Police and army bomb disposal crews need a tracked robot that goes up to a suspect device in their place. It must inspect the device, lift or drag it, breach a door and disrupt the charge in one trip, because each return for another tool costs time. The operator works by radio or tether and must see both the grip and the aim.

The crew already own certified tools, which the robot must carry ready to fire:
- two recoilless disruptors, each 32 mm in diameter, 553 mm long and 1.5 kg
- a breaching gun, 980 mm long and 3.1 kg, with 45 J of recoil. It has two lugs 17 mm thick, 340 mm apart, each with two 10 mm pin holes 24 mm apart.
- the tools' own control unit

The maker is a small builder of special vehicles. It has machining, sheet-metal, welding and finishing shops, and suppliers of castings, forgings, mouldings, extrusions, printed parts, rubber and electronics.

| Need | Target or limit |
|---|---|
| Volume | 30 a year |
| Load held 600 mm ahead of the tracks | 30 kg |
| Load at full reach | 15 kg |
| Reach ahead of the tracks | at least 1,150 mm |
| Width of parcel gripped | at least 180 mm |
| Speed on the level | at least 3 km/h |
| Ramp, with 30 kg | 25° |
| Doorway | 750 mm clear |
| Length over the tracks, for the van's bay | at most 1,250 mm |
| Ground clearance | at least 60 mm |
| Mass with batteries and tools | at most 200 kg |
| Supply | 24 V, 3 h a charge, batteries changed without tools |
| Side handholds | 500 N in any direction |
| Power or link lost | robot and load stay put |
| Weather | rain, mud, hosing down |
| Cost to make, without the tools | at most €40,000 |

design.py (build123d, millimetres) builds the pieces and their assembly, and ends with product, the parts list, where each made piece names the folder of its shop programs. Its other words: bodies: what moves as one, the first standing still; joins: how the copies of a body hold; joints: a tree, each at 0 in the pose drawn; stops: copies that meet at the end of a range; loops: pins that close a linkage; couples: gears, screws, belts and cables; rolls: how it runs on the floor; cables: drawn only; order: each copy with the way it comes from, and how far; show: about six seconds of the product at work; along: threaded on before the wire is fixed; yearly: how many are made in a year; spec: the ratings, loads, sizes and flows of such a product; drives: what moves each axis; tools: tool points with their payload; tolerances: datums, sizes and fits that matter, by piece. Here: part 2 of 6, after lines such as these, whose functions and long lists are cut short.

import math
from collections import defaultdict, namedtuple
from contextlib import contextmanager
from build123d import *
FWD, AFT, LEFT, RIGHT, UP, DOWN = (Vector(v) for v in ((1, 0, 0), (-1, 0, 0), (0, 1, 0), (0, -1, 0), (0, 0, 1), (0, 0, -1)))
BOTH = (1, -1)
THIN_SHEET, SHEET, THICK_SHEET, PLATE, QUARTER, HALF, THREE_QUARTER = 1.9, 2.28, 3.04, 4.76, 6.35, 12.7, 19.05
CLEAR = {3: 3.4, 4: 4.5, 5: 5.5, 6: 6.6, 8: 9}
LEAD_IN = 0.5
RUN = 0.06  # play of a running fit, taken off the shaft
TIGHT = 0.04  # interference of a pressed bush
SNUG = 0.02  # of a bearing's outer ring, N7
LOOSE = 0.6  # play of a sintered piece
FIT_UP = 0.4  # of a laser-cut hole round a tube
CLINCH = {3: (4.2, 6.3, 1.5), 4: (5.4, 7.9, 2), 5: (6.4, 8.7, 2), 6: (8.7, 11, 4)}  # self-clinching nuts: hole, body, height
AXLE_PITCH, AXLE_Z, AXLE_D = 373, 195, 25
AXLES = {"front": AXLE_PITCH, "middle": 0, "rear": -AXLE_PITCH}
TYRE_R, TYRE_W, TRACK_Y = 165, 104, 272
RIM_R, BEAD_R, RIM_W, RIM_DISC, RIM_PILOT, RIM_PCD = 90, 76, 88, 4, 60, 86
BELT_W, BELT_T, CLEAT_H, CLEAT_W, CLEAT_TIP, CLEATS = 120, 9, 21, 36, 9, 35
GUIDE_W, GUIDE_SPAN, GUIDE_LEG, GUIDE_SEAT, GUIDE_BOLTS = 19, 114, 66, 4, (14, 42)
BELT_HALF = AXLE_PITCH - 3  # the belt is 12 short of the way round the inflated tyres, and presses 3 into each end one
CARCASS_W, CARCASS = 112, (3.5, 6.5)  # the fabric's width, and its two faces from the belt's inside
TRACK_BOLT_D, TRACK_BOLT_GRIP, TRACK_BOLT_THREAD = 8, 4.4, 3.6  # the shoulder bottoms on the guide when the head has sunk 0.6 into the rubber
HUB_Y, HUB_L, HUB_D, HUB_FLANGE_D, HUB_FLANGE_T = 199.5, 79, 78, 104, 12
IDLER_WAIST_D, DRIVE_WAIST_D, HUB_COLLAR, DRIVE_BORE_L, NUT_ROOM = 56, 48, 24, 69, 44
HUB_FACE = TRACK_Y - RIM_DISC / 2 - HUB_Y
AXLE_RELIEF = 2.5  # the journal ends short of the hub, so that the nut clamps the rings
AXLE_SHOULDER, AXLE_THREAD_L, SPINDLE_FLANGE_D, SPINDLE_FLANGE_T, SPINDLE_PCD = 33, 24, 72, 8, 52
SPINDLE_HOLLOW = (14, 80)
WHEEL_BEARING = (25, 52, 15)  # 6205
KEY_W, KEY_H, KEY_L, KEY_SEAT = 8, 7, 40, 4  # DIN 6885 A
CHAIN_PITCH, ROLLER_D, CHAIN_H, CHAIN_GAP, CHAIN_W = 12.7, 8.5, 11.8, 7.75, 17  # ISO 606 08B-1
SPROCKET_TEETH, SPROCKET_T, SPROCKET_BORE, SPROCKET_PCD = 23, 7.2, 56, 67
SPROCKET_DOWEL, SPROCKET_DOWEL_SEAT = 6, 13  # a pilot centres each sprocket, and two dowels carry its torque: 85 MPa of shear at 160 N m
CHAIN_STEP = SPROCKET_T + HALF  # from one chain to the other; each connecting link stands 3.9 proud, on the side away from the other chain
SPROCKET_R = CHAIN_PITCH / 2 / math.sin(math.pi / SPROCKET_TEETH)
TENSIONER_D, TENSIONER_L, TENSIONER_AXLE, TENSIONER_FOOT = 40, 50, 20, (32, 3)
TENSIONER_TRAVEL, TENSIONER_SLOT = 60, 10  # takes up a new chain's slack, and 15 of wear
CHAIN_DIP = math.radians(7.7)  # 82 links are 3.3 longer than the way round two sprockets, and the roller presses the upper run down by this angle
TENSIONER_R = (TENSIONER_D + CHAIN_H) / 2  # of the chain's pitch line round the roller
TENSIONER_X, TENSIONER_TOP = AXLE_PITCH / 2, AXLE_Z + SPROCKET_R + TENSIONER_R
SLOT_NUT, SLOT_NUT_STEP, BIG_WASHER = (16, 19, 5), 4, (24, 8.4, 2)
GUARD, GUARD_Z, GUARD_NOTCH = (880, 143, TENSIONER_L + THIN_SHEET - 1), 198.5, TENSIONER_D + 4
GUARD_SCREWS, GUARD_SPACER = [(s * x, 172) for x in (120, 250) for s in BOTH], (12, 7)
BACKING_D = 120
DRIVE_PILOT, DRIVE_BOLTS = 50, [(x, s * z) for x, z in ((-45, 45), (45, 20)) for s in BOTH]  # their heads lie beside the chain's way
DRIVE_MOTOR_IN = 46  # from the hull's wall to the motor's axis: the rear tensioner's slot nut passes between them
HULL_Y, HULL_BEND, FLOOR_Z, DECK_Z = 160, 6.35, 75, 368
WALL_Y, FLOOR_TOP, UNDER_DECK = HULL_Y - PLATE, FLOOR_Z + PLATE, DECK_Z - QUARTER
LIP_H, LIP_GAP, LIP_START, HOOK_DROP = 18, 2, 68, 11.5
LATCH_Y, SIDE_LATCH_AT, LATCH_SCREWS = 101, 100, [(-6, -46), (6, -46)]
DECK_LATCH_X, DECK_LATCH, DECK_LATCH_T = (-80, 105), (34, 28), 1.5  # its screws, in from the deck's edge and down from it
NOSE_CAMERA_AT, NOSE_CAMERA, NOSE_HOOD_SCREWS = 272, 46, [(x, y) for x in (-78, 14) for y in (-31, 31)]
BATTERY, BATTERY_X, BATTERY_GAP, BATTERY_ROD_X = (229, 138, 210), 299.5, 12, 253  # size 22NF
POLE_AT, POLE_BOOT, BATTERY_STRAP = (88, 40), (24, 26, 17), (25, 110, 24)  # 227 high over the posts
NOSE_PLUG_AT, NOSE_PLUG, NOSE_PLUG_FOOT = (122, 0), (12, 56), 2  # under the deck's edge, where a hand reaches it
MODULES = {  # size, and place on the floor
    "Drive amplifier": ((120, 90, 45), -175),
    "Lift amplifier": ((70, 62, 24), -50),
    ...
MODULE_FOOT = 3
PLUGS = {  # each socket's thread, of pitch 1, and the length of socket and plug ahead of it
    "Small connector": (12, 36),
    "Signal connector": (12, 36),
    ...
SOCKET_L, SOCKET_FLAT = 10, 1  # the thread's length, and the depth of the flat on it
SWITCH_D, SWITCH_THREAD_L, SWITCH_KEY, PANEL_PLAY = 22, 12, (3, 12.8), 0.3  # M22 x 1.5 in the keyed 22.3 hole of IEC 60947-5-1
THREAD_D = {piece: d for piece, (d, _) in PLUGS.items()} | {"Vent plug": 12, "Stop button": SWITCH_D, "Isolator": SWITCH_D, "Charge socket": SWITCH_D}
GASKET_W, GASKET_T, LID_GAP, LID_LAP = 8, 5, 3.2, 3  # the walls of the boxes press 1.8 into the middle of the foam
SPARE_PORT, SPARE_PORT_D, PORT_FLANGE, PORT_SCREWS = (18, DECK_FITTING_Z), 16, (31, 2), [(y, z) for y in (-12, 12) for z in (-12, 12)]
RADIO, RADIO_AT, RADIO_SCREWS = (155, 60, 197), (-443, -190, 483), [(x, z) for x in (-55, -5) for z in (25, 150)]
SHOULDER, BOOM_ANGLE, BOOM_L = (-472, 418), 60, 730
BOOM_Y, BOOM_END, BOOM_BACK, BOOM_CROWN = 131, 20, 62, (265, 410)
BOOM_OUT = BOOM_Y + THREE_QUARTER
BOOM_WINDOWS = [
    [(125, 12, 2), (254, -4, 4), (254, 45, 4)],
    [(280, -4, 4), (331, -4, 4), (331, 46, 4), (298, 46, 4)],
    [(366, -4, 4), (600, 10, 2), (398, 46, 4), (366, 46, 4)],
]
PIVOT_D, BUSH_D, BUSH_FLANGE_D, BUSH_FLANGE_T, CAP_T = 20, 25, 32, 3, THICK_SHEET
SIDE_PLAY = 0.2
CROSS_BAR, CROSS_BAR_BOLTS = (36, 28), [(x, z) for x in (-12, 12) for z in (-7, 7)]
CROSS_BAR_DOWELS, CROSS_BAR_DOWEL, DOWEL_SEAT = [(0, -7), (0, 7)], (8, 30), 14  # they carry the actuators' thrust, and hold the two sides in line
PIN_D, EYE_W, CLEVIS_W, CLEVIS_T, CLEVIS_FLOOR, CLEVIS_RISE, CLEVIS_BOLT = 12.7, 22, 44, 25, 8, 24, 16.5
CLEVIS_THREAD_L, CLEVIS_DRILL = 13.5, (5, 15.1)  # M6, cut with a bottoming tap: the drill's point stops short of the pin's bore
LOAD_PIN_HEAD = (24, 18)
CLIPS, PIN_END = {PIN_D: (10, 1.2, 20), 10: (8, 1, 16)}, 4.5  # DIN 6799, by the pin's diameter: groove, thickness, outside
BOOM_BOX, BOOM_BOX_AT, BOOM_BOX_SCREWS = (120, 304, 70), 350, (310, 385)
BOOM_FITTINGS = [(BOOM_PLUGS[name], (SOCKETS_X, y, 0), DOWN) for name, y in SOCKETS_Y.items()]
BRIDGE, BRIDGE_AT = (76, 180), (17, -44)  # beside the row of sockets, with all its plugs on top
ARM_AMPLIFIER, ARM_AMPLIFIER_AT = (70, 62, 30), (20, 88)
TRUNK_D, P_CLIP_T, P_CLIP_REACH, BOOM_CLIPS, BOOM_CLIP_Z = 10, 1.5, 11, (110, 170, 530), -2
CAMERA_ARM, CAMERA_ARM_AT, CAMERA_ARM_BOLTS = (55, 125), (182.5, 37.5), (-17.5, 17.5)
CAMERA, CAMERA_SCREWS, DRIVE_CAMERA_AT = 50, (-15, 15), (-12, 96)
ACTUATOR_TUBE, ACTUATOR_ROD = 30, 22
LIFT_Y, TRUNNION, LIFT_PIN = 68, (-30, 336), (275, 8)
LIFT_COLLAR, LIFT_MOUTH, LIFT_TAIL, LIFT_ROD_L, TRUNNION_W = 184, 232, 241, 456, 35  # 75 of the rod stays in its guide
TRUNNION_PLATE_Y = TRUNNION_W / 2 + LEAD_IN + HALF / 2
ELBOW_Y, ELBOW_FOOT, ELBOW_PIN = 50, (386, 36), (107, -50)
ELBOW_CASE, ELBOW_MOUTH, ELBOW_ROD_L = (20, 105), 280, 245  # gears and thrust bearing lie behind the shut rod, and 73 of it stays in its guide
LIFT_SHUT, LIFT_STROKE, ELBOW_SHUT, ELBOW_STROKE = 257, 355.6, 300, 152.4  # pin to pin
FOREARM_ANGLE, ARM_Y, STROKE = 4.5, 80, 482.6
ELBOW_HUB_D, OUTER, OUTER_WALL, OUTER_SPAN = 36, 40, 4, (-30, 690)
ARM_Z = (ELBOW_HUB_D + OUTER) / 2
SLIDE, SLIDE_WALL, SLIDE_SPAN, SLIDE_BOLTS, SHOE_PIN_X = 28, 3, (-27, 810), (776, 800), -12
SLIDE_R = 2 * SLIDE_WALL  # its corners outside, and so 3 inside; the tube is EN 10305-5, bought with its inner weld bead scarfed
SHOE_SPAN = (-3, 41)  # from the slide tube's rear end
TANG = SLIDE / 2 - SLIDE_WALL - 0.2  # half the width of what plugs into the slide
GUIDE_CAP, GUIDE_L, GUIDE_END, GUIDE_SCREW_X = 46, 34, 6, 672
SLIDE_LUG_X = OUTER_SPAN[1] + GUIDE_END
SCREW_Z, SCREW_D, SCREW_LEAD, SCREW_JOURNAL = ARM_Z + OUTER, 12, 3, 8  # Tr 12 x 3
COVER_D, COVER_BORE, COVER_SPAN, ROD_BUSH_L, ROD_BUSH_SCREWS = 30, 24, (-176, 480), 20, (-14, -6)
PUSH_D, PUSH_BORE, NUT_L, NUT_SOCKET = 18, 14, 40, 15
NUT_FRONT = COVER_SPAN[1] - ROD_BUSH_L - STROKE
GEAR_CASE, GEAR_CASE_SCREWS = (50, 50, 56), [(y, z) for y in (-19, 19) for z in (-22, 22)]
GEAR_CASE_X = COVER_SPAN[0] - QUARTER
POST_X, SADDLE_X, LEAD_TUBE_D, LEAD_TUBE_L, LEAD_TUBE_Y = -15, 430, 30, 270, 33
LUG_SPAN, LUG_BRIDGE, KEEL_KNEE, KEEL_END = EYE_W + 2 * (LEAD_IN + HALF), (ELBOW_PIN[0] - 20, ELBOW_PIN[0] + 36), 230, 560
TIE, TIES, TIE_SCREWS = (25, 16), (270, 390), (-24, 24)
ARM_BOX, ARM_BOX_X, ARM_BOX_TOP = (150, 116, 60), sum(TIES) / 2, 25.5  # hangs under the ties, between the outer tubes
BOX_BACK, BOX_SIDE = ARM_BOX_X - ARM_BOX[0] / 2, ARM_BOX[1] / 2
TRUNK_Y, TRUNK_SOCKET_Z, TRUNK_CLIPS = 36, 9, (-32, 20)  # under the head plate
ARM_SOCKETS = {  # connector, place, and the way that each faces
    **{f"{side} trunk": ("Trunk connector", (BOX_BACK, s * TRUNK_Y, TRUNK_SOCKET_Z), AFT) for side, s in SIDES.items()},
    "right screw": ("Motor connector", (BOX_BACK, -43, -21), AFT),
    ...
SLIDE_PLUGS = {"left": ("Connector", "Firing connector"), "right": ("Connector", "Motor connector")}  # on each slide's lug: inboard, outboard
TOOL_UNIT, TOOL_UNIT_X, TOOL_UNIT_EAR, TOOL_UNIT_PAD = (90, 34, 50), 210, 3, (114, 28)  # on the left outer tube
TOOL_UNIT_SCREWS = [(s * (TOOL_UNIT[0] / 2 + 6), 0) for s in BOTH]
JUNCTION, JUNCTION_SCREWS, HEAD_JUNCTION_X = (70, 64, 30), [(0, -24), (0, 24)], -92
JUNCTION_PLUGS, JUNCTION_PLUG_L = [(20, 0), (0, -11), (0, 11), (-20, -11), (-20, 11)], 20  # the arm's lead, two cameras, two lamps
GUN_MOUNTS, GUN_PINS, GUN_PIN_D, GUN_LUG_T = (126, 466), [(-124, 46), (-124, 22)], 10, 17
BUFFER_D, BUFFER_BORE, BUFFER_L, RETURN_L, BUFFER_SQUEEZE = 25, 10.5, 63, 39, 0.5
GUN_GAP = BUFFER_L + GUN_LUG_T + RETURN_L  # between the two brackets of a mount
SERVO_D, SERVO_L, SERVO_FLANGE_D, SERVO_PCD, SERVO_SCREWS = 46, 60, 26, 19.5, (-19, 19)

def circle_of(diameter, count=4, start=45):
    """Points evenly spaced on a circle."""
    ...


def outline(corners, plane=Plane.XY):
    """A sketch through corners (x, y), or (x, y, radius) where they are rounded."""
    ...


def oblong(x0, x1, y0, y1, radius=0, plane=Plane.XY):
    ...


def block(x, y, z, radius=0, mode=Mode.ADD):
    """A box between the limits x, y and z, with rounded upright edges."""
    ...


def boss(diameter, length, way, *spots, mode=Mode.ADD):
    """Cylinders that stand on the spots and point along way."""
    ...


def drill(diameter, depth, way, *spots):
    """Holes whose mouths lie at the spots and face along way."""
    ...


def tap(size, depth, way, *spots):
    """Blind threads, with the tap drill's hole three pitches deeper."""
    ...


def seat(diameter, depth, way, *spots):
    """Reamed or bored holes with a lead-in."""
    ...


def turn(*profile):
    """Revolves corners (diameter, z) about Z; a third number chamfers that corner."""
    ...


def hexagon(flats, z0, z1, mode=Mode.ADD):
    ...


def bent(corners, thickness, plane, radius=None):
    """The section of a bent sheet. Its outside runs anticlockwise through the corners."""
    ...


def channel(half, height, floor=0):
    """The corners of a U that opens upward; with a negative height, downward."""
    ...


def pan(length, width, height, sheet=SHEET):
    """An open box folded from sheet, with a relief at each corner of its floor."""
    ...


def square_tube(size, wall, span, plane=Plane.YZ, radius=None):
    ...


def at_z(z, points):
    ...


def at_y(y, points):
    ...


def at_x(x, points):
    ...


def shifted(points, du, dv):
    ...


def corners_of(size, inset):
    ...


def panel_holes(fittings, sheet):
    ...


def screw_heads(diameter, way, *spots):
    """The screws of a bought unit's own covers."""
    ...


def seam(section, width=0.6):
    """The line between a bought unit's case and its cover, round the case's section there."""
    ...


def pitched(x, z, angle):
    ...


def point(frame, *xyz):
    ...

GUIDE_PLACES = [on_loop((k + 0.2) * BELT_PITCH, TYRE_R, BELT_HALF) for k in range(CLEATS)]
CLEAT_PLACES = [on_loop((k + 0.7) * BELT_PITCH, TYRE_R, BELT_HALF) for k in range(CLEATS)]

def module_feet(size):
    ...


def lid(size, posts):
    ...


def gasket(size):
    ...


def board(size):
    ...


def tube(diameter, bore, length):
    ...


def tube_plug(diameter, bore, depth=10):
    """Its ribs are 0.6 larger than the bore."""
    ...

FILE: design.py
# ---------------------------------------------------------------- running gear; Z points outward along the axle

def make_wheel_spindle():
    start = HUB_Y - HULL_Y
    end = start + HUB_L
    with BuildPart() as spindle:
        turn((0, -4), (AXLE_D, -4, 0.5), (AXLE_D, 0), (SPINDLE_FLANGE_D, 0, 0.5), (SPINDLE_FLANGE_D, SPINDLE_FLANGE_T, 0.5), (AXLE_SHOULDER, SPINDLE_FLANGE_T, 2), (AXLE_SHOULDER, start),
             (AXLE_D, start), (AXLE_D, end - AXLE_RELIEF, 1), (16, end - AXLE_RELIEF), (16, end + AXLE_THREAD_L, 1.5), (0, end + AXLE_THREAD_L))
        drill(*SPINDLE_HOLLOW, DOWN, (0, 0, -4))
        drill(6, SPINDLE_FLANGE_T, DOWN, *at_z(0, circle_of(SPINDLE_PCD)))
    return spindle.part


def make_backing_plate():
    """Spreads a spindle's moment over the hull's wall."""
    with BuildPart() as plate:
        boss(BACKING_D, PLATE, UP, (0, 0, 0))
        drill(CLEAR[6], PLATE, DOWN, *at_z(0, circle_of(SPINDLE_PCD)))
    return plate.part


SPROCKET_SCREWS, SPROCKET_DOWELS = circle_of(SPROCKET_PCD, start=0), circle_of(SPROCKET_PCD, 2)
PILOT_END = SIDE_PLAY - CHAIN_STEP - SPROCKET_T


def hub(face, waist, *bore):
    """Carries the rim on its flange, and the sprockets on a pilot, against the shoulder at z = face."""
    with BuildPart() as body:
        turn((SPROCKET_BORE - RUN, PILOT_END, LEAD_IN), (SPROCKET_BORE - RUN, face), (HUB_D, face, 0.5), (HUB_D, HUB_COLLAR), (waist, HUB_COLLAR), (waist, HUB_FACE - HUB_FLANGE_T),
             (HUB_FLANGE_D, HUB_FACE - HUB_FLANGE_T, 0.5), (HUB_FLANGE_D, HUB_FACE, 0.5), (RIM_PILOT - 0.1, HUB_FACE), (RIM_PILOT - 0.1, HUB_L, 0.5), *bore)
        drill(8, HUB_FLANGE_T, UP, *at_z(HUB_FACE, circle_of(RIM_PCD)))
        tap(6, 17, DOWN, *at_z(face, SPROCKET_SCREWS))
        drill(SPROCKET_DOWEL, SPROCKET_DOWEL_SEAT + 2, DOWN, *at_z(face, SPROCKET_DOWELS))
    return body.part


def make_idler_hub():
    _, d, w = WHEEL_BEARING
    return hub(0, IDLER_WAIST_D, (d - SNUG, HUB_L, LEAD_IN), (d - SNUG, HUB_L - w), (d - 6, HUB_L - w), (d - 6, w), (d - SNUG, w), (d - SNUG, 0), (d + 0.4, -1), (d + 0.4, PILOT_END, 0.4))


def make_drive_hub():
    with BuildPart() as body:
        add(hub(-CHAIN_STEP, DRIVE_WAIST_D, (NUT_ROOM, HUB_L, LEAD_IN), (NUT_ROOM, DRIVE_BORE_L), (AXLE_D, DRIVE_BORE_L, LEAD_IN), (AXLE_D, 0, LEAD_IN), (SPROCKET_BORE - 6, 0), (SPROCKET_BORE - 6, PILOT_END, LEAD_IN)))
        block((0, AXLE_D / 2 + KEY_H - KEY_SEAT + 0.3), (-KEY_W / 2, KEY_W / 2), (0, DRIVE_BORE_L), mode=Mode.SUBTRACT)
    return body.part


def make_bearing_sleeve():
    return tube(32, 26, HUB_L - 2 * WHEEL_BEARING[2])


def sprocket_holes(bore, thickness):
    drill(bore, thickness, DOWN, (0, 0, 0))
    drill(CLEAR[6], thickness, DOWN, *at_z(0, SPROCKET_SCREWS))
    drill(SPROCKET_DOWEL, thickness, DOWN, *at_z(0, SPROCKET_DOWELS))


def make_middle_spacer():
    with BuildPart() as ring:
        boss(HUB_D, HALF, UP, (0, 0, 0))
        sprocket_holes(SPROCKET_BORE + FIT_UP, HALF)
    return ring.part


def make_sprocket():
    with BuildPart() as wheel:
        with BuildSketch():
            Circle(SPROCKET_R + 2.5)
            with PolarLocations(SPROCKET_R, SPROCKET_TEETH, -90):
                Circle(ROLLER_D / 2 + 0.05, mode=Mode.SUBTRACT)
        extrude(amount=SPROCKET_T)
        sprocket_holes(SPROCKET_BORE, SPROCKET_T)
    return wheel.part


def chain_loop(out):
    """The face within a line that runs so far outside the chain's pitch line."""
    r = SPROCKET_R + out
    x, z = TENSIONER_X - r * math.sin(CHAIN_DIP), r * math.cos(CHAIN_DIP)
    with BuildSketch(Plane.XZ) as loop:
        with Locations((-TENSIONER_X, 0), (TENSIONER_X, 0)):
            Circle(r)
        add(outline([(-TENSIONER_X, -r), (TENSIONER_X, -r), (x, z), (0, z - x * math.tan(CHAIN_DIP), TENSIONER_R - out), (-x, z)]))
    return loop.sketch


def make_short_chain():
    with BuildPart() as loop:
        extrude(chain_loop(CHAIN_H / 2), CHAIN_W / 2, both=True)
        extrude(chain_loop(-CHAIN_H / 2), CHAIN_W / 2, both=True, mode=Mode.SUBTRACT)
        extrude(chain_loop(2.55), CHAIN_GAP / 2, both=True, mode=Mode.SUBTRACT)  # room for the teeth
    return loop.part


def make_chain_tensioner():
    """A roller on one chain's upper run, drawn on a new chain; z = 0 is its inner end."""
    length, bore = TENSIONER_L - TENSIONER_FOOT[1] - 2 * SIDE_PLAY, TENSIONER_AXLE + SIDE_PLAY
    with BuildPart() as roller:
        turn((bore, 0, LEAD_IN), (TENSIONER_D, 0, 1), (TENSIONER_D, length, 1), (bore, length, LEAD_IN))
    return roller.part


def make_tensioner_sleeve():
    """The roller's axle. It slides down the hull's slot, and its screw clamps it there."""
    d, foot = TENSIONER_FOOT
    with BuildPart() as sleeve:
        turn((CLEAR[8], 0), (d, 0, 0.5), (d, foot), (TENSIONER_AXLE, foot), (TENSIONER_AXLE, TENSIONER_L, 0.5), (CLEAR[8], TENSIONER_L))
    return sleeve.part


def make_slot_nut():
    """z = 0 is the inside of the hull's wall."""
    x, y, z = SLOT_NUT
    with BuildPart() as nut:
        block((-x / 2, x / 2), (-y / 2, y / 2), (-z, 0), 1)
        block((0.15 - TENSIONER_SLOT / 2, TENSIONER_SLOT / 2 - 0.15), (-y / 2, y / 2), (0, SLOT_NUT_STEP))
        drill(8, z + SLOT_NUT_STEP, UP, (0, 0, SLOT_NUT_STEP))
    return nut.part


def make_guard_spacer():
    return tube(*GUARD_SPACER, TENSIONER_L)


def make_chain_guard():
    """A case over both chains. z = 0 is its outer face, Y is up; it slips over the hubs' flanges, and leaves the tensioners' screws free."""
    top, slot = GUARD[1] / 2, BIG_WASHER[0] / 2 + 1
    with BuildPart() as guard:
        pan(*GUARD, THIN_SHEET)
        for x in (TENSIONER_X, -TENSIONER_X):
            block((x - GUARD_NOTCH / 2, x + GUARD_NOTCH / 2), (top - 2 * THIN_SHEET, top), (0, GUARD[2]), mode=Mode.SUBTRACT)
            block((x - slot, x + slot), (TENSIONER_TOP - TENSIONER_TRAVEL - slot - GUARD_Z, top + 2 * slot), (0, THIN_SHEET), slot - 1, Mode.SUBTRACT)
        drill(CLEAR[6], THIN_SHEET, DOWN, *at_z(0, shifted(GUARD_SCREWS, 0, -GUARD_Z)))
        drill(HUB_FLANGE_D + 2, THIN_SHEET, DOWN, *[(x, AXLE_Z - GUARD_Z, 0) for x in AXLES.values()])
    return guard.part


def make_rim():
    wall, w, disc = 2, RIM_W / 2, RIM_DISC / 2
    half = [(RIM_PILOT, disc), (116, disc), (2 * BEAD_R - 2 * wall - 12, 12), (2 * BEAD_R - 2 * wall, 20), (2 * BEAD_R - 2 * wall, w - 5), (2 * BEAD_R + 6, w), (2 * RIM_R, w + 1), (2 * RIM_R, w - wall), (2 * BEAD_R + 8, w - wall), (2 * BEAD_R, w - 6), (2 * BEAD_R, 19), (2 * BEAD_R - 13, 10.5), (120, 0.5)]
    with BuildPart() as rim:
        turn(*half, *[(d, -z) for d, z in half[::-1]])
        drill(CLEAR[8], RIM_DISC, UP, *at_z(disc, circle_of(RIM_PCD)))
        boss(8, 26, Vector(-0.35, 0, 1), (64, 0, 7))  # valve
    return rim.part


def make_tyre():
    w, bead, lugs, lug_depth = TYRE_W / 2, RIM_W / 2 - 2, 14, 9
    half = [(BEAD_R, bead - 12), (BEAD_R, bead - 4), (BEAD_R + 4, bead), (RIM_R + 1, bead), (RIM_R + 14, w, 20), (TYRE_R, w, 22)]
    room = [(TYRE_R - 14, w - 5, 16), (RIM_R + 15, w - 5, 14), (RIM_R, bead - 8)]
    mirrored = lambda corners: [(r, -z, *round_) for r, z, *round_ in corners[::-1]]
    with BuildPart() as tyre:
        revolve(outline(half + mirrored(half) + mirrored(room) + room, Plane.XZ), Axis.Z)
        for s in BOTH:
            with Locations(*[Rot(0, 0, (k + (s > 0) / 2) * 360 / lugs) * Pos(TYRE_R + 5, 0, s * (w / 2 + 8)) * Rot(s * 25, 0, 0) for k in range(lugs)]):
                Box(2 * lug_depth + 10, 34, w + 8, mode=Mode.SUBTRACT)
    return tyre.part


def belt_band(inner, outer, width, cleat=None):
    """What lies between two heights above the belt's inside, less the guides' grooves."""
    groove = oblong(-GUIDE_W / 2 - 0.3, GUIDE_W / 2 + 0.3, -2, GUIDE_SEAT, plane=Plane.XZ)
    flat = Plane.XZ.location.inverse()
    with BuildPart() as band:
        with BuildSketch(Plane.XZ):
            SlotCenterToCenter(2 * BELT_HALF, 2 * (TYRE_R + outer))
            SlotCenterToCenter(2 * BELT_HALF, 2 * (TYRE_R + inner), mode=Mode.SUBTRACT)
            if cleat:
                add([flat * place * outline(cleat, Plane.XZ) for place in CLEAT_PLACES])
            add([flat * place * groove for place in GUIDE_PLACES], mode=Mode.SUBTRACT)
        extrude(amount=width / 2, both=True)
    return band.part


def make_belt_moulding():
    cleat = [(-CLEAT_W / 2, BELT_T - 2), (CLEAT_W / 2, BELT_T - 2), (CLEAT_W / 2, BELT_T + 0.5), (CLEAT_TIP / 2, BELT_T + CLEAT_H, 3), (-CLEAT_TIP / 2, BELT_T + CLEAT_H, 3), (-CLEAT_W / 2, BELT_T + 0.5)]
    return belt_band(0, BELT_T, BELT_W, cleat)


def make_belt_insert():
    """The endless fabric, as it lies on the mould's ribs."""
    return belt_band(*CARCASS, CARCASS_W)


def track_bolt_holes():
    add([place * Solid.make_cylinder(TRACK_BOLT_D / 2, BELT_T + 1, Plane((0, s * y, 0))) for place in GUIDE_PLACES for y in GUIDE_BOLTS for s in BOTH], mode=Mode.SUBTRACT)


def make_track_belt():
    moulding, fabric = make_belt_moulding(), make_belt_insert()
    with BuildPart() as belt:
        add(moulding)
        add(fabric, mode=Mode.SUBTRACT)
        track_bolt_holes()
    return belt.part


def make_belt_carcass():
    with BuildPart() as fabric:
        add(make_belt_insert())
        track_bolt_holes()
    return fabric.part


def make_track_guide():
    with BuildPart() as guide:
        extrude(bent([(GUIDE_SPAN / 2, -GUIDE_LEG), (GUIDE_SPAN / 2, 0), (4, 0)], THICK_SHEET, Plane.YZ), GUIDE_W / 2, both=True)
        drill(6, THICK_SHEET, UP, *[(0, y, 0) for y in GUIDE_BOLTS])
    return guide.part


def make_track_bolt():
    d, grip = TRACK_BOLT_D - 0.1, TRACK_BOLT_GRIP
    with BuildPart() as bolt:
        turn((0, -grip - TRACK_BOLT_THREAD), (6, -grip - TRACK_BOLT_THREAD, 0.5), (6, -grip), (d, -grip), (d, 0), (13.6, 0), (13.6, 1.2), (10, 1.2), (6, 3.3), (0, 3.3))
        hexagon(4, 1.2, 3.3, Mode.SUBTRACT)
    return bolt.part


# ---------------------------------------------------------------- bought units of the base

def make_drive_gearmotor():
    """Z is the output shaft, and z = 0 the face on the hull's wall."""
    with BuildPart() as case:
        block((-55, 55), (-55, 55), (-85, 0), 12)
        boss(DRIVE_PILOT, PLATE, UP, (0, 0, 0))
        boss(80, 170, FWD, (55, 0, -DRIVE_MOTOR_IN))  # motor
        boss(68, 42, FWD, (225, 0, -DRIVE_MOTOR_IN))  # spring brake and encoder
        drill(AXLE_SHOULDER + RUN, 60 + PLATE, UP, (0, 0, PLATE))
        drill(8, 16, UP, *at_z(0, DRIVE_BOLTS))
    return case.part


def make_drive_shaft():
    start = HUB_Y - WALL_Y
    end = start + DRIVE_BORE_L
    with BuildPart() as shaft:
        turn((0, -60), (AXLE_SHOULDER, -60), (AXLE_SHOULDER, start), (AXLE_D, start), (AXLE_D, end - 0.5, 1), (16, end - 0.5), (16, end + AXLE_THREAD_L, 1.5), (0, end + AXLE_THREAD_L))
        with BuildSketch(Plane((AXLE_D / 2 - KEY_SEAT, 0, start + DRIVE_BORE_L / 2), x_dir=UP, z_dir=FWD)):
            SlotOverall(KEY_L, KEY_W)
        extrude(amount=KEY_H, mode=Mode.SUBTRACT)
    return shaft.part


def make_key():
    with BuildPart() as key:
        with BuildSketch():
            SlotOverall(KEY_L, KEY_W)
        extrude(amount=KEY_H)
    return key.part


def make_battery():
    (x, y, z), (strap_w, span, rise) = BATTERY, BATTERY_STRAP
    with BuildPart() as battery:
        block((-x / 2, x / 2), (-y / 2, y / 2), (0, z), 8)
        chamfer(battery.edges().group_by(Axis.Z)[-1], 6)
        with Locations(*[(s * POLE_AT[0], -POLE_AT[1], z) for s in BOTH]):
            Box(*POLE_BOOT, align=(Align.CENTER, Align.CENTER, Align.MIN))  # posts, under their quick-release clamps
        extrude(bent(channel(span / 2, -rise, z + rise), 2, Plane.YZ, 14), strap_w / 2, both=True)  # lifting strap
    return battery.part


def make_nose_plug():
    """A plug in a cable socket, whose foot lies on z = 0."""
    d, length = NOSE_PLUG
    with BuildPart() as plug:
        boss(d, length, FWD, (-length / 2, 0, -d / 2 - 1))
        boss(d + 1.5, 12, FWD, (8, 0, -d / 2 - 1))  # coupling nut
        block((-5, 5), (-3, d + 5), (-NOSE_PLUG_FOOT, 0), 1)
        drill(CLEAR[4], NOSE_PLUG_FOOT, UP, (0, d, 0))
    return plug.part


def module(size, fins=False):
    x, y, z = size
    with BuildPart() as case:
        block((-x / 2, x / 2), (-y / 2 - 12, y / 2 + 12), (0, MODULE_FOOT), 3)
        block((-x / 2, x / 2), (-y / 2, y / 2), (0, z), 3)
        if fins:
            with Locations(*[(0, k * 8, z) for k in range(-3, 4)]):
                Box(x, 4, z * 0.6, mode=Mode.SUBTRACT)
        drill(CLEAR[4], MODULE_FOOT, DOWN, *at_z(0, module_feet((x, y))))
    return case.part


def make_drive_amplifier():
    return module(MODULES["Drive amplifier"][0], fins=True)


def make_lift_amplifier():
    return module(MODULES["Lift amplifier"][0], fins=True)


def make_arm_amplifier():
    return module(ARM_AMPLIFIER, fins=True)


def make_contactor():
    return module(MODULES["Contactor"][0])


def make_fuse_block():
    return module(MODULES["Fuse block"][0])


def make_tilt_sensor():
    return module(MODULES["Tilt sensor"][0])


def switch_body(length):
    """What lies behind the panel's face: a keyed M22 thread, and the terminals."""
    width, reach = SWITCH_KEY
    turn((0, -length), (20, -length), (20, -SWITCH_THREAD_L), (SWITCH_D, -SWITCH_THREAD_L, 0.5), (SWITCH_D, 0), (0, 0))
    block((0, reach), (-width / 2, width / 2), (-3, 0))


def make_charge_socket():
    with BuildPart() as socket:
        switch_body(25)
        turn((0, 0), (30, 0), (30, 4), (26, 4), (26, 18, 2), (0, 18))
    return socket.part


def make_stop_button():
    with BuildPart() as button:
        switch_body(40)
        turn((0, 0), (30, 0), (30, 8), (20, 8), (20, 16), (40, 16), (40, 24, 4), (0, 27))
    return button.part


def make_isolator():
    with BuildPart() as switch:
        switch_body(45)
        turn((0, 0), (36, 0), (36, 12, 2), (0, 12))
        block((-22, 22), (-4, 4), (12, 30), 3)
    return switch.part


def socket_thread(d):
    """What lies behind the panel's face: a thread with a flat."""
    turn((0, -SOCKET_L), (d, -SOCKET_L, 0.5), (d, 0), (0, 0))
    block((d / 2 - SOCKET_FLAT, d), (-d, d), (-SOCKET_L, 0), mode=Mode.SUBTRACT)


def quarter_turn(piece):
    """A quarter-turn plug in its panel socket."""
    d, length = PLUGS[piece]
    with BuildPart() as plug:
        socket_thread(d)
        hexagon(d + 5, 0, 4)
        turn((0, 4), (d + 2, 4), (d + 2, 8), (d + 6, 8, 1), (d + 6, 20, 1), (d, 20), (d, length - 14), (d + 2, length - 14), (d + 2, length - 6, 1), (d - 4, length), (0, length))
        drill(2, 12, UP, *at_z(20, circle_of(d + 6.8, 12)))  # flutes of the coupling ring
    return plug.part


def make_connector():
    return quarter_turn("Connector")


def make_motor_connector():
    return quarter_turn("Motor connector")


def make_trunk_connector():
    return quarter_turn("Trunk connector")


def make_power_connector():
    return quarter_turn("Power connector")


def make_firing_connector():
    """A push-pull plug in its socket, which takes no quarter-turn plug."""
    d, length = PLUGS["Firing connector"]
    with BuildPart() as plug:
        socket_thread(d)
        turn((0, 0), (d + 4, 0), (d + 4, 4, 1), (d - 4, 4), (d - 4, 7), (d - 1, 7, 0.5), (d - 1, length - 14, 0.5), (d - 4, length - 14), (d - 4, length - 6), (d - 9, length), (0, length))
    return plug.part


def make_draw_latch():
    """The origin lies on the wall, under the hook."""
    lip = LIP_GAP + SHEET
    with BuildPart() as latch:
        block((-12, 12), (-52, -10), (0, 1.5), 3)
        extrude(outline([(-40, 1.5), (-12, 1.5), (-12, 11, 3), (-26, 11, 8), (-40, 5)], Plane.YZ), 8, both=True)  # lever
        block((-11.5, 11.5), (-26, 4), (lip, lip + 3), 5)  # loop
        block((-8.5, -3), (-11, 0), (lip, lip + 3), 1, Mode.SUBTRACT)
        block((3, 8.5), (-11, 0), (lip, lip + 3), 1, Mode.SUBTRACT)
        boss(4.9, SHEET, DOWN, (0, 0, lip))
        drill(CLEAR[4], 1.5, DOWN, *at_z(0, LATCH_SCREWS))
    return latch.part


def make_deck_latch():
    """Draws the deck down at its edge, which is X; Y points outward."""
    (inward, down), t = DECK_LATCH, DECK_LATCH_T
    with BuildPart() as latch:
        block((-8, 8), (-inward - 6, t), (0, t))
        block((-8, 8), (0, t), (-down - 6, t))
        extrude(outline([(6 - inward, t), (t, t), (t, -6), (9, -6), (9, 9, 5), (-8, 9, 12), (6 - inward, 4)], Plane.YZ), 6, both=True)  # lever
        block((-7, 7), (4, 7), (8 - down, -4))  # loop
        block((-4, 4), (t, 8), (8 - down, 13 - down))  # keeper
        drill(CLEAR[4], t, DOWN, (0, -inward, 0))
        drill(CLEAR[4], t, RIGHT, (0, 0, -down))
    return latch.part


def make_port_cap():
    half, flange = PORT_FLANGE[0] / 2, PORT_FLANGE[1]
    with BuildPart() as cap:
        block((-half, half), (-half, half), (0, flange), 3)
        turn((0, -4), (SPARE_PORT_D, -4, 0.5), (SPARE_PORT_D, 0), (24, 0), (24, 10, 1.5), (0, 10))
        drill(CLEAR[3], flange, DOWN, *at_z(0, PORT_SCREWS))
    return cap.part


def make_vent_plug():
    with BuildPart() as plug:
        socket_thread(THREAD_D["Vent plug"])
        turn((0, 0), (16, 0), (16, 6, 1.5), (0, 6))
    return plug.part


def make_nose_camera():
    half = NOSE_CAMERA / 2
    with BuildPart() as camera:
        block((-30, 1), (-half, half), (-half, half))
        drill(16, 3, FWD, (1, 0, 0))
        boss(5, 1.5, FWD, *at_x(1, circle_of(32, 8, 22.5)))  # lamps
    return camera.part


def make_radio():
    """The origin is the middle of its lower inner edge."""
    x, y, z = RADIO
    with BuildPart() as case:
        block((-x / 2, x / 2), (-y, 0), (0, z), 5)
        block((-x / 2 - 1, x / 2 + 1), (-y - 1, 12 - y), (-1, z + 1), 5)  # lid
        for s in BOTH:
            boss(5, 1.5, FWD * s, *[(s * (x / 2 + 1), 5.5 - y, k * z) for k in (0.1, 0.5, 0.9)])  # its screws
        block((-45, 45), (-4, 0), (z, z + 24))  # hanging tab
        drill(7, 4, LEFT, (-25, 0, z + 13), (25, 0, z + 13))
        boss(16, 26, UP, (-52, -42, z))  # aerial socket
        boss(18, 48, DOWN, (58, -44, 0))  # plug
        drill(5, 10, LEFT, *at_y(0, RADIO_SCREWS))
    return case.part


def make_radio_aerial():
    with BuildPart() as aerial:
        turn((0, 0), (13, 0), (13, 170), (11, 175), (11, 325), (7, 335), (7, 388, 2), (0, 388))
    return aerial.part


def make_horn():
    """Loudspeaker; z = 0 is the rear bar's face, and the horn's axis lies above its screw."""
    with BuildPart() as horn:
        turn((0, 45), (50, 45, 8), (62, 80), (70, 115), (86, 140), (86, 143), (80, 143), (64, 115), (54, 85), (30, 85), (24, 130, 5), (0, 130))
        block((-10, 10), (-35, 10), (0, 46), 4)
        drill(6, 16, DOWN, (0, -25, 0))
    return horn.part


def make_mast():
    """Holds the tether up by its ring, clear of the tracks; it stands on a barrel spring."""
    coils = [(round(25 + 10 * math.sin(math.pi * (k + 0.5) / 15)), 150 + 5 * k) for k in range(15)]
    spring = [corner for d, z in coils for corner in ((d - 4, z), (d, z + 1.5), (d, z + 3.5))]
    with BuildPart() as mast:
        turn((0, 0), (40, 0), (40, 42, 3), (26, 42), (26, 150), *spring, (22, 225), (14, 232), (14, 545), (18, 545), (18, 560, 2), (0, 560))
        add(Solid.make_torus(13, 1.5, Plane((-19, 0, 544), z_dir=LEFT)))
        drill(6, 14, DOWN, (0, 0, 0))
    return mast.part


def make_whip_aerial():
    with BuildPart() as whip:
        turn((0, 0), (16, 0), (16, 25), (2.5, 45), (2.5, 1114), (5, 1115), (5, 1121), (0, 1122))
        drill(6, 14, DOWN, (0, 0, 0))
    return whip.part


# ---------------------------------------------------------------- boom

LIFT_BAR = pitched(LIFT_PIN[0], LIFT_PIN[1] + CLEVIS_RISE, 180)
ELBOW_BAR = pitched(ELBOW_FOOT[0] - CLEVIS_RISE, ELBOW_FOOT[1], -90)
CROSS_BAR_SPOTS, DOWEL_SPOTS = ([(p.X, p.Z) for bar in (LIFT_BAR, ELBOW_BAR) for p in (point(bar, x, 0, z - CROSS_BAR[1] / 2) for x, z in holes)] for holes in (CROSS_BAR_BOLTS, CROSS_BAR_DOWELS))
CAMERA_ARM_SPOTS = [(CAMERA_ARM_AT[0] + x, CAMERA_ARM_AT[1]) for x in CAMERA_ARM_BOLTS]

def make_boom_side():
    end, y = BOOM_END, THREE_QUARTER / 2
    with BuildPart() as side:
        extrude(outline([(-end, -end, 18), (BOOM_L + end, -end, 18), (BOOM_L + end, end - 2, 18), (BOOM_CROWN[1], BOOM_BACK), (BOOM_CROWN[0], BOOM_BACK), (-end, end - 2, 18)], Plane.XZ), y, both=True)
        for window in BOOM_WINDOWS:
            extrude(outline(window, Plane.XZ), y, both=True, mode=Mode.SUBTRACT)
        drill(PIVOT_D, 2 * y, LEFT, (0, y, 0), (BOOM_L, y, 0))
        drill(CLEAR[6], 2 * y, LEFT, *at_y(y, CROSS_BAR_SPOTS))
        drill(CROSS_BAR_DOWEL[0], 2 * y, LEFT, *at_y(y, DOWEL_SPOTS))
        drill(CLEAR[5], 2 * y, LEFT, *at_y(y, CAMERA_ARM_SPOTS))
        drill(5, 16, UP, *[(x, 0, BOOM_BACK) for x in BOOM_BOX_SCREWS])
        drill(6, end + 2, UP, (0, 0, end + 2), (BOOM_L, 0, end + 2))  # set screws
        drill(4, 2 * y, LEFT, *[(x, y, BOOM_CLIP_Z) for x in BOOM_CLIPS])  # cable clips
    return side.part


def make_cross_bar():
    """The clevises stand on z = 0."""
    width, depth = CROSS_BAR
    with BuildPart() as bar:
        block((-width / 2, width / 2), (-BOOM_Y, BOOM_Y), (-depth, 0))
        for s in BOTH:
            tap(6, 18, LEFT * s, *[(x, s * BOOM_Y, z - depth / 2) for x, z in CROSS_BAR_BOLTS])
            drill(CROSS_BAR_DOWEL[0], DOWEL_SEAT + 2, LEFT * s, *[(x, s * BOOM_Y, z - depth / 2) for x, z in CROSS_BAR_DOWELS])
            drill(CLEAR[6], depth, UP, *[(0, s * y + k * CLEVIS_BOLT, 0) for y in (LIFT_Y, ELBOW_Y) for k in BOTH])
    return bar.part


def make_clevis():
    half = CLEVIS_T / 2
    with BuildPart() as clevis:
        extrude(outline([(-half, 0), (half, 0), (half, CLEVIS_RISE + half, 12), (-half, CLEVIS_RISE + half, 12)], Plane.XZ), CLEVIS_W / 2, both=True)
        block((-half, half), (-EYE_W / 2 - SIDE_PLAY, EYE_W / 2 + SIDE_PLAY), (CLEVIS_FLOOR, CLEVIS_RISE + half), mode=Mode.SUBTRACT)
        seat(PIN_D, CLEVIS_W, LEFT, (0, CLEVIS_W / 2, CLEVIS_RISE))
        bolts = [(0, s * CLEVIS_BOLT, 0) for s in BOTH]
        drill(6, CLEVIS_THREAD_L, DOWN, *bolts)
        drill(*CLEVIS_DRILL, DOWN, *bolts)
    return clevis.part


def grooved_pin(size, grip):
    """A pin with a groove for a clip at each end."""
    d, start, (groove, clip, _) = size - RUN, grip / 2 + SIDE_PLAY, CLIPS[size]
    half = [(d, start), (groove, start), (groove, start + clip + 0.1), (d, start + clip + 0.1), (d, start + PIN_END, 1), (0, start + PIN_END)]
    with BuildPart() as pin:
        turn(*half, *[(x, -z, *edge) for x, z, *edge in half[::-1]])
    return pin.part


def make_clevis_pin():
    return grooved_pin(PIN_D, CLEVIS_W)


def make_load_pin():
    """Measures a lift actuator's thrust. Its head, on +Z, lies against the cross bar, on +X, and so keeps it from turning."""
    (width, length), face = LOAD_PIN_HEAD, CLEVIS_W / 2 + SIDE_PLAY
    with BuildPart() as pin:
        add(make_clevis_pin())
        block((-width / 2, CLEVIS_RISE - SIDE_PLAY), (-width / 2, width / 2), (face, face + length), 3)
    return pin.part


def make_lug_pin():
    return grooved_pin(PIN_D, LUG_SPAN)


def make_pivot_shaft():
    with BuildPart() as shaft:
        turn((0, -BOOM_OUT), (PIVOT_D - RUN, -BOOM_OUT, 1), (PIVOT_D - RUN, BOOM_OUT, 1), (0, BOOM_OUT))
        for s in BOTH:
            tap(8, 21, UP * s, (0, 0, s * BOOM_OUT))
    return shaft.part


def make_pivot_bush():
    with BuildPart() as bush:
        turn((PIVOT_D, BUSH_FLANGE_T, 0.5), (BUSH_FLANGE_D, BUSH_FLANGE_T, 0.5), (BUSH_FLANGE_D, 0), (BUSH_D + TIGHT, 0), (BUSH_D + TIGHT, -HALF, 0.5), (PIVOT_D, -HALF, 0.5))
    return bush.part


def washer(diameter, screw):
    with BuildPart() as cap:
        boss(diameter, CAP_T, UP, (0, 0, 0))
        drill(CLEAR[screw], CAP_T, DOWN, (0, 0, 0))
    return cap.part


def make_shaft_cap():
    return washer(30, 8)


def make_boom_box():
    with BuildPart() as box:
        pan(*BOOM_BOX[:2], BOOM_BOX[2] - LID_GAP)
        panel_holes(BOOM_FITTINGS, SHEET)
        drill(CLEAR[5], SHEET, DOWN, *[(x - BOOM_BOX_AT, s * (BOOM_Y + BOOM_OUT) / 2, 0) for x in BOOM_BOX_SCREWS for s in BOTH])
        drill(7.1, SHEET, DOWN, *at_z(0, boom_lid_posts()))
        drill(4.2, SHEET, DOWN, *at_z(0, shifted(corners_of(BRIDGE, 5), *BRIDGE_AT)))
        drill(CLINCH[4][0], SHEET, DOWN, *at_z(0, arm_amplifier_feet()))
    return box.part


def boom_lid_posts():
    return [(x, s * (BOOM_BOX[1] / 2 - 10)) for x in (-22, 46) for s in BOTH]


def arm_amplifier_feet():
    return shifted(module_feet(ARM_AMPLIFIER), *ARM_AMPLIFIER_AT)


def make_boom_box_gasket():
    return gasket(BOOM_BOX)


def make_boom_box_lid():
    return lid(BOOM_BOX, boom_lid_posts())


def make_bridge_board():
    return board(BRIDGE)


def make_camera_arm():
    width, length = CAMERA_ARM
    with BuildPart() as arm:
        extrude(outline([(width / 2, 0), (width / 2, length, 6), (-42, length, 6), (-42, 66, 6), (-width / 2, 66, 3), (-width / 2, 0)], Plane.XY.offset(-HALF / 2)), HALF)
        tap(5, 12, RIGHT, *[(x, 0, 0) for x in CAMERA_ARM_BOLTS])
        drill(CLEAR[4], HALF, UP, *[(DRIVE_CAMERA_AT[0], DRIVE_CAMERA_AT[1] + y, HALF / 2) for y in CAMERA_SCREWS])
    return arm.part


def make_camera():
    """Sealed colour camera; it looks along Z from its back face."""
    half = CAMERA / 2
    with BuildPart() as camera:
        block((-half, half), (-half, half), (0, 42), 3)
        boss(24, 2.5, UP, (0, 0, 42))
        drill(17, 4, UP, (0, 0, 44.5))
        boss(4.5, 1.2, UP, *at_z(42, corners_of((CAMERA, CAMERA), 5)))
        drill(4, 10, DOWN, *[(0, y, 0) for y in CAMERA_SCREWS])
    return camera.part


# ---------------------------------------------------------------- screw actuators; X runs from the fixed pin to the eye

def make_lift_actuator():
    with BuildPart() as case:
        boss(ACTUATOR_TUBE, LIFT_TAIL + LIFT_COLLAR, FWD, (-LIFT_TAIL, 0, 0))
        boss(ACTUATOR_TUBE + 2, 7, AFT, (LIFT_COLLAR, 0, 0))
        boss(ACTUATOR_TUBE - 3, LIFT_MOUTH - LIFT_COLLAR, AFT, (LIFT_MOUTH, 0, 0))  # rod guide and wiper
        block((-14, 14), (-TRUNNION_W / 2, TRUNNION_W / 2), (-17, 17))
        boss(PIN_D - RUN, 2 * TRUNNION_PLATE_Y + HALF, LEFT, (0, -TRUNNION_PLATE_Y - HALF / 2, 0))
        extrude(oblong(-22, 65, -22, 22, 21, Plane.YZ.offset(-LIFT_TAIL)), 38)  # gear case
        boss(42, 115, FWD, (38 - LIFT_TAIL, 44, 0))  # motor
        drill(ACTUATOR_ROD + RUN, LIFT_MOUTH + LIFT_TAIL - 40, FWD, (LIFT_MOUTH, 0, 0))
    return case.part


def actuator_rod(length):
    """The eye is the origin."""
    with BuildPart() as rod:
        boss(ACTUATOR_ROD, length - 10, AFT, (-10, 0, 0))
        extrude(outline([(-20, -11), (11, -11, 10.5), (11, 11, 10.5), (-20, 11)], Plane.XZ), EYE_W / 2, both=True)
        drill(PIN_D, EYE_W, LEFT, (0, EYE_W / 2, 0))
    return rod.part


def make_lift_rod():
    return actuator_rod(LIFT_ROD_L)


def make_elbow_actuator():
    back, front = ELBOW_CASE
    with BuildPart() as case:
        extrude(outline([(-11, -11, 10.5), (back, -11), (back, 11), (-11, 11, 10.5)], Plane.XZ), EYE_W / 2, both=True)
        extrude(oblong(-28, 28, -36, 26, 6, Plane.YZ.offset(back)), front - back)  # gear case
        boss(30, 10, LEFT, (front - 17, 24, 8))
        boss(80, 12, LEFT, (front - 17, 34, 8))  # disc motor
        boss(66, 22, LEFT, (front - 17, 34, 8))
        boss(ACTUATOR_TUBE + 8, 14, FWD, (front, 0, 0))
        boss(ACTUATOR_TUBE, ELBOW_MOUTH - front, FWD, (front, 0, 0))
        boss(ACTUATOR_TUBE + 4, 10, AFT, (ELBOW_MOUTH, 0, 0))  # wiper
        for plane in (Plane.XY, Plane.XZ):  # ribs
            extrude(outline([(front, -25), (ELBOW_MOUTH - 40, -16), (ELBOW_MOUTH - 40, 16), (front, 25)], plane), 2, both=True)
        seam(oblong(-28, 28, -36, 26, 6, Plane.YZ.offset(back + 14)))
        screw_heads(6, FWD, *[(front, y, z) for y in (-22, 22) for z in (-30, 20)])
        drill(ACTUATOR_ROD + RUN, ELBOW_MOUTH - ELBOW_SHUT + ELBOW_ROD_L + 1, FWD, (ELBOW_MOUTH, 0, 0))
        drill(PIN_D, EYE_W, LEFT, (0, EYE_W / 2, 0))
    return case.part


def make_elbow_rod():
    return actuator_rod(ELBOW_ROD_L)


# ---------------------------------------------------------------- forearm frame, one weldment

ELBOW_HUB_Y = BOOM_Y - SIDE_PLAY - BUSH_FLANGE_T
ARM_GAP = ARM_Y - OUTER / 2


def make_elbow_hub():
    y, seat_end = ELBOW_HUB_Y, ELBOW_HUB_Y - HALF - 1
    seat_ = [(BUSH_D, seat_end), (BUSH_D - 0.5, seat_end), (22, seat_end - 0.75)]  # ends in the drill's cone
    with BuildPart() as hub_:
        turn((BUSH_D, -y, LEAD_IN), (ELBOW_HUB_D, -y, 0.5), (ELBOW_HUB_D, y, 0.5), (BUSH_D, y, LEAD_IN), *seat_, *[(d, -z) for d, z in seat_[::-1]])
    return hub_.part


def make_outer_tube():
    with BuildPart() as tube_:
        square_tube(OUTER, OUTER_WALL, OUTER_SPAN)
        for s in BOTH:
            drill(4, OUTER_WALL, LEFT * s, (GUIDE_SCREW_X, s * OUTER / 2, 0))
    return tube_.part


def lug_plate(*front):
    """Runs from the elbow hub to an actuator's pin, and on through the corners front."""
    (x, z), top = ELBOW_PIN, ELBOW_HUB_D / 2
    with BuildPart() as lug:
        extrude(outline([(8, top), (8, -top), (x - 72, -top, 20), (x - 12, z - 16, 14), (x + 17, z - 16, 14), *front], Plane.XZ), HALF / 2, both=True)
        extrude(outline([(x - 67, 2, 3), (x - 6, z + 18, 4), (x + 20, 2, 3)], Plane.XZ), HALF / 2, both=True, mode=Mode.SUBTRACT)
        drill(ELBOW_HUB_D, HALF, LEFT, (0, HALF / 2, 0))
        drill(PIN_D, HALF, LEFT, (x, HALF / 2, z))
    return lug.part


def make_lug_plate():
    return lug_plate((ELBOW_PIN[0] + 45, ELBOW_HUB_D / 2))


def make_keel_plate():
    """The outer lug, whose keel stiffens the outer tube where welding softens it"""
    top = ELBOW_HUB_D / 2
    return lug_plate((KEEL_KNEE, top - 22, 25), (KEEL_END, top - 7, 3), (KEEL_END, top))


def make_lug_bridge():
    """Hangs the two inner lug plates between the outer tubes."""
    with BuildPart() as bridge:
        block(LUG_BRIDGE, (-ARM_GAP, ARM_GAP), (0, HALF))
    return bridge.part


def make_frame_tie():
    width, height = TIE
    with BuildPart() as tie:
        block((-width / 2, width / 2), (-ARM_GAP, ARM_GAP), (0, height))
        drill(CLEAR[4], height, UP, *[(0, y, height) for y in TIE_SCREWS])
    return tie.part


ARM_BOX_SCREWS = [(x, y) for x in TIES for y in TIE_SCREWS]


def make_forearm_box():
    """Parts the two trunks among ten keyed sockets."""
    x, y, z = ARM_BOX
    with BuildPart() as box:
        block((BOX_BACK, BOX_BACK + x), (-y / 2, y / 2), (ARM_BOX_TOP - z, ARM_BOX_TOP), 4)
        drill(4, 11, UP, *at_z(ARM_BOX_TOP, ARM_BOX_SCREWS))
        for piece, spot, way in ARM_SOCKETS.values():
            drill(THREAD_D[piece], SOCKET_L + 2, way, spot)
    return box.part


def make_small_connector():
    d, length = PLUGS["Small connector"]
    with BuildPart() as plug:
        socket_thread(d)
        turn((0, 0), (d + 3, 0), (d + 3, 16, 1), (d + 1, 16), (d + 1, length - 6), (d - 2, length), (0, length))
    return plug.part


def make_unit_pad():
    x, y = (size / 2 for size in TOOL_UNIT_PAD)
    with BuildPart() as pad:
        block((-x, x), (-y, y), (0, QUARTER), 3)
        drill(5, QUARTER, UP, *at_z(QUARTER, TOOL_UNIT_SCREWS))
    return pad.part


def make_tool_control_unit():
    """The tools' maker's own sealed unit, from outside; z = 0 is its back, and -Y is up."""
    x, z, y = (size / 2 for size in TOOL_UNIT)
    with BuildPart() as case:
        block((-x - 12, x + 12), (-10, 10), (0, TOOL_UNIT_EAR), 3)
        block((-x, x), (-y, y), (0, 2 * z), 4)
        boss(18, 5, UP, (0, 0, 2 * z))  # key switch
        boss(14, 24, FWD, (x, -12, z))  # plugs
        boss(14, 24, LEFT, (-20, y, z), (20, y, z))
        drill(CLEAR[5], TOOL_UNIT_EAR, DOWN, *at_z(0, TOOL_UNIT_SCREWS))
    return case.part


def make_junction_box():
    x, y, z = JUNCTION
    with BuildPart() as box:
        block((-x / 2, x / 2), (-y / 2, y / 2), (0, z), 5)
        boss(11, JUNCTION_PLUG_L, UP, *at_z(z, JUNCTION_PLUGS))  # M8 plugs in their sockets
        drill(CLEAR[4], z, UP, *at_z(z, JUNCTION_SCREWS))
        drill(8, 5, UP, *at_z(z, JUNCTION_SCREWS))
    return box.part


def make_head_plate():
    with BuildPart() as plate:
        block((-58, 58), (-ARM_GAP, ARM_GAP), (-QUARTER, 0))
        drill(SERVO_FLANGE_D + 1, QUARTER, UP, (0, 0, 0))
        drill(CLEAR[4], QUARTER, UP, *[(x, 0, 0) for x in SERVO_SCREWS])
        drill(4, QUARTER, UP, *[(x, s * (TRUNK_Y + P_CLIP_REACH), 0) for x in TRUNK_CLIPS for s in BOTH])
    return plate.part


def make_tube_post():
    """Stands on the outer tube; the origin is the lead screw's axis."""
    with BuildPart() as post:
        extrude(outline([(-16, -OUTER / 2), (16, -OUTER / 2), (21, 0, 20), (21, 21, 14), (-21, 21, 14), (-21, 0, 20)], Plane.YZ), HALF / 2, both=True)
        drill(COVER_D + FIT_UP, HALF, FWD, (HALF / 2, 0, 0))
    return post.part


def make_tube_saddle():
    y = LEAD_TUBE_Y + LEAD_TUBE_D / 2 + 5
    with BuildPart() as saddle:
        extrude(oblong(-y, y, -OUTER / 2, OUTER / 2, 16, Plane.YZ), QUARTER / 2, both=True)
        drill(COVER_D + FIT_UP, QUARTER, FWD, (QUARTER / 2, 0, 0))
        drill(LEAD_TUBE_D + FIT_UP, QUARTER, FWD, *[(QUARTER / 2, s * LEAD_TUBE_Y, 0) for s in BOTH])
    return saddle.part


def make_screw_cover():
    length = COVER_SPAN[1] - COVER_SPAN[0]
    with BuildPart() as cover:
        add(tube(COVER_D, COVER_BORE, length))
        drill(3, COVER_D / 2, LEFT, *[(0, COVER_D / 2, length + z) for z in ROD_BUSH_SCREWS])
    return cover.part


def make_lead_tube():
    return tube(LEAD_TUBE_D, LEAD_TUBE_D - 3, LEAD_TUBE_L)


def make_edge_ring():
    """Is stretched over a lead tube's end, z = 0."""
    d = LEAD_TUBE_D
    with BuildPart() as ring:
        turn((d - 3, 0), (d - 3, 2, 0.8), (d + 3, 2, 0.8), (d + 3, -6), (d - 0.6, -6), (d - 0.6, 0))
    return ring.part


def make_motor_flange():
    _, y, z = GEAR_CASE
    with BuildPart() as flange:
        extrude(oblong(-y / 2, y / 2, -z / 2, z / 2, 3, Plane.YZ), QUARTER)
        drill(COVER_BORE + 0.5, QUARTER, AFT, (0, 0, 0))
        drill(CLEAR[4], QUARTER, AFT, *at_x(0, GEAR_CASE_SCREWS))
    return flange.part


def make_gun_bracket():
    y, ((pin_y, upper), (_, lower)), rim = -ARM_Y - OUTER / 2, GUN_PINS, 12
    with BuildPart() as bracket:
        extrude(outline([(y, ARM_Z + 16), (y - 8, upper + rim, 8), (pin_y - rim - 1, upper + rim, 10), (pin_y - rim - 1, lower - rim, 10), (y - 12, lower - rim, 8), (y, ARM_Z - 16)], Plane.YZ), HALF / 2, both=True)
        drill(GUN_PIN_D, HALF, FWD, *at_x(HALF / 2, GUN_PINS))
    return bracket.part


def make_gun_pin():
    return grooved_pin(GUN_PIN_D, GUN_GAP + 2 * HALF)


def make_gun_buffer():
    return tube(BUFFER_D, BUFFER_BORE, BUFFER_L + 2 * BUFFER_SQUEEZE)


def make_return_buffer():
    return tube(BUFFER_D, BUFFER_BORE, RETURN_L + 2 * BUFFER_SQUEEZE)


# ---------------------------------------------------------------- telescopes

def make_slide_tube():
    with BuildPart() as tube_:
        square_tube(SLIDE, SLIDE_WALL, SLIDE_SPAN, radius=SLIDE_R)
        drill(CLEAR[6], SLIDE, UP, *[(x, 0, SLIDE / 2) for x in SLIDE_BOLTS])
        drill(5, SLIDE, LEFT, (SHOE_PIN_X, SLIDE / 2, 0))
    return tube_.part


def make_slide_lug():
    """Its larger socket, on +Y, stands outboard."""
    rise, half, ear = SCREW_Z - ARM_Z, (SLIDE + FIT_UP) / 2, LEAD_TUBE_Y + 15
    side = [(20, -20, 5), (20, rise - 14, 5), (ear, rise - 14, 12), (ear, rise + 15, 12)]
    with BuildPart() as lug:
        extrude(outline(side + [(-y, z, r) for y, z, r in side[::-1]], Plane.YZ), HALF / 2, both=True)
        extrude(oblong(-half, half, -half, half, SLIDE_R - 1, Plane.YZ), HALF / 2, both=True, mode=Mode.SUBTRACT)
        drill(PUSH_D + 1, HALF, FWD, (HALF / 2, 0, rise))
        for piece, s in zip(SLIDE_PLUGS["right"], (-1, 1)):
            drill(THREAD_D[piece], HALF, FWD, (HALF / 2, s * LEAD_TUBE_Y, rise))
        drill(CLEAR[5], 15, UP, (0, 0, rise + 15))
        drill(5, rise - half, UP, (0, 0, rise))
    return lug.part


def make_slide_guide():
    """Lines the outer tube's mouth and caps it; x = 0 is the tube's end."""
    def square(size, radius):
        return oblong(-size / 2, size / 2, -size / 2, size / 2, radius, Plane.YZ)

    with BuildPart() as guide:
        extrude(square(GUIDE_CAP, 6), -GUIDE_L)
        extrude(square(OUTER + LOOSE, OUTER_WALL), -GUIDE_L, mode=Mode.SUBTRACT)
        extrude(square(OUTER - 2 * OUTER_WALL - 0.4, 1), -GUIDE_L)
        extrude(square(GUIDE_CAP, 6), GUIDE_END)
        extrude(square(SLIDE + LOOSE, SLIDE_WALL), GUIDE_L, both=True, mode=Mode.SUBTRACT)
        for s in BOTH:
            drill(CLEAR[4], GUIDE_CAP / 2, LEFT * s, (GUIDE_SCREW_X - OUTER_SPAN[1], s * GUIDE_CAP / 2, 0))
    return guide.part


def make_slide_shoe():
    """Runs in the outer tube, and sleeves the slide tube's rear end, x = 0, so that the steel bears on it."""
    def square(half, radius, x):
        return oblong(-half, half, -half, half, radius, Plane.YZ.offset(x))

    (back, front), run = SHOE_SPAN, (OUTER - LOOSE) / 2 - OUTER_WALL
    with BuildPart() as shoe:
        extrude(square(run, 2, back), front - back)
        chamfer(shoe.edges().group_by(Axis.X)[0], 1)
        extrude(square(SLIDE / 2 + 0.15, SLIDE_WALL, 0), front, mode=Mode.SUBTRACT)
        extrude(square(TANG, SLIDE_R - SLIDE_WALL + 1, 0), 30)
        drill(5.4, 2 * run, LEFT, (SHOE_PIN_X - SLIDE_SPAN[0], run, 0))
    return shoe.part


PUSH_SPAN = (NUT_FRONT - NUT_SOCKET, SLIDE_LUG_X + HALF + 5)


def make_push_tube():
    with BuildPart() as rod:
        add(tube(PUSH_D, PUSH_BORE, PUSH_SPAN[1] - PUSH_SPAN[0]))
        drill(CLEAR[5], PUSH_D, LEFT, (0, PUSH_D / 2, SLIDE_LUG_X + HALF / 2 - PUSH_SPAN[0]))
    return rod.part


def make_push_tube_plug():
    return tube_plug(PUSH_D, PUSH_BORE, 8)


def make_rod_bush():
    bore = PUSH_D + 0.2
    with BuildPart() as bush:
        turn((bore, 3, 0.5), (COVER_D, 3, 0.5), (COVER_D, 0), (COVER_BORE - 0.1, 0), (COVER_BORE - 0.1, -ROD_BUSH_L, 0.5), (bore, -ROD_BUSH_L, 0.5))
        drill(3.2, COVER_BORE / 2, LEFT, *[(0, COVER_BORE / 2, z) for z in ROD_BUSH_SCREWS])
    return bush.part


def make_lead_screw():
    """z = 0 is the shoulder on the gearmotor's hollow shaft."""
    length = COVER_SPAN[1] - ROD_BUSH_L - GEAR_CASE_X
    with BuildPart() as screw_:
        turn((0, -GEAR_CASE[0] - 14), (SCREW_JOURNAL, -GEAR_CASE[0] - 14, 0.6), (SCREW_JOURNAL, 0), (SCREW_D, 0), (SCREW_D, length, 1), (0, length))
        block((3, 5), (-4, 4), (-GEAR_CASE[0] - 14, -20), mode=Mode.SUBTRACT)  # driving flat
    return screw_.part


def make_lead_nut():
    with BuildPart() as nut:
        turn((SCREW_D + 0.1, -NUT_L), (COVER_BORE - 0.4, -NUT_L, 1), (COVER_BORE - 0.4, 0, 1), (PUSH_D + 0.1, 0), (PUSH_D + 0.1, -NUT_SOCKET), (SCREW_D + 0.1, -NUT_SOCKET))
    return nut.part


def make_screw_gearmotor():
    """Worm gearmotor with a hollow shaft on thrust bearings; x = 0 is its face."""
    x, y, z = GEAR_CASE
    with BuildPart() as case:
        extrude(oblong(-y / 2, y / 2, -z / 2, z / 2, 4, Plane.YZ), -x)
        boss(20, 22, RIGHT, (-x / 2, -y / 2, 12))  # position sensor and end switches
        seam(oblong(-y / 2, y / 2, -z / 2, z / 2, 4, Plane.YZ.offset(5 - x)))
        screw_heads(5, AFT, *at_x(-x, GEAR_CASE_SCREWS))
        drill(18 + RUN, x, FWD, (0, 0, 0))
        drill(4, 10, FWD, *at_x(0, GEAR_CASE_SCREWS))
    return case.part
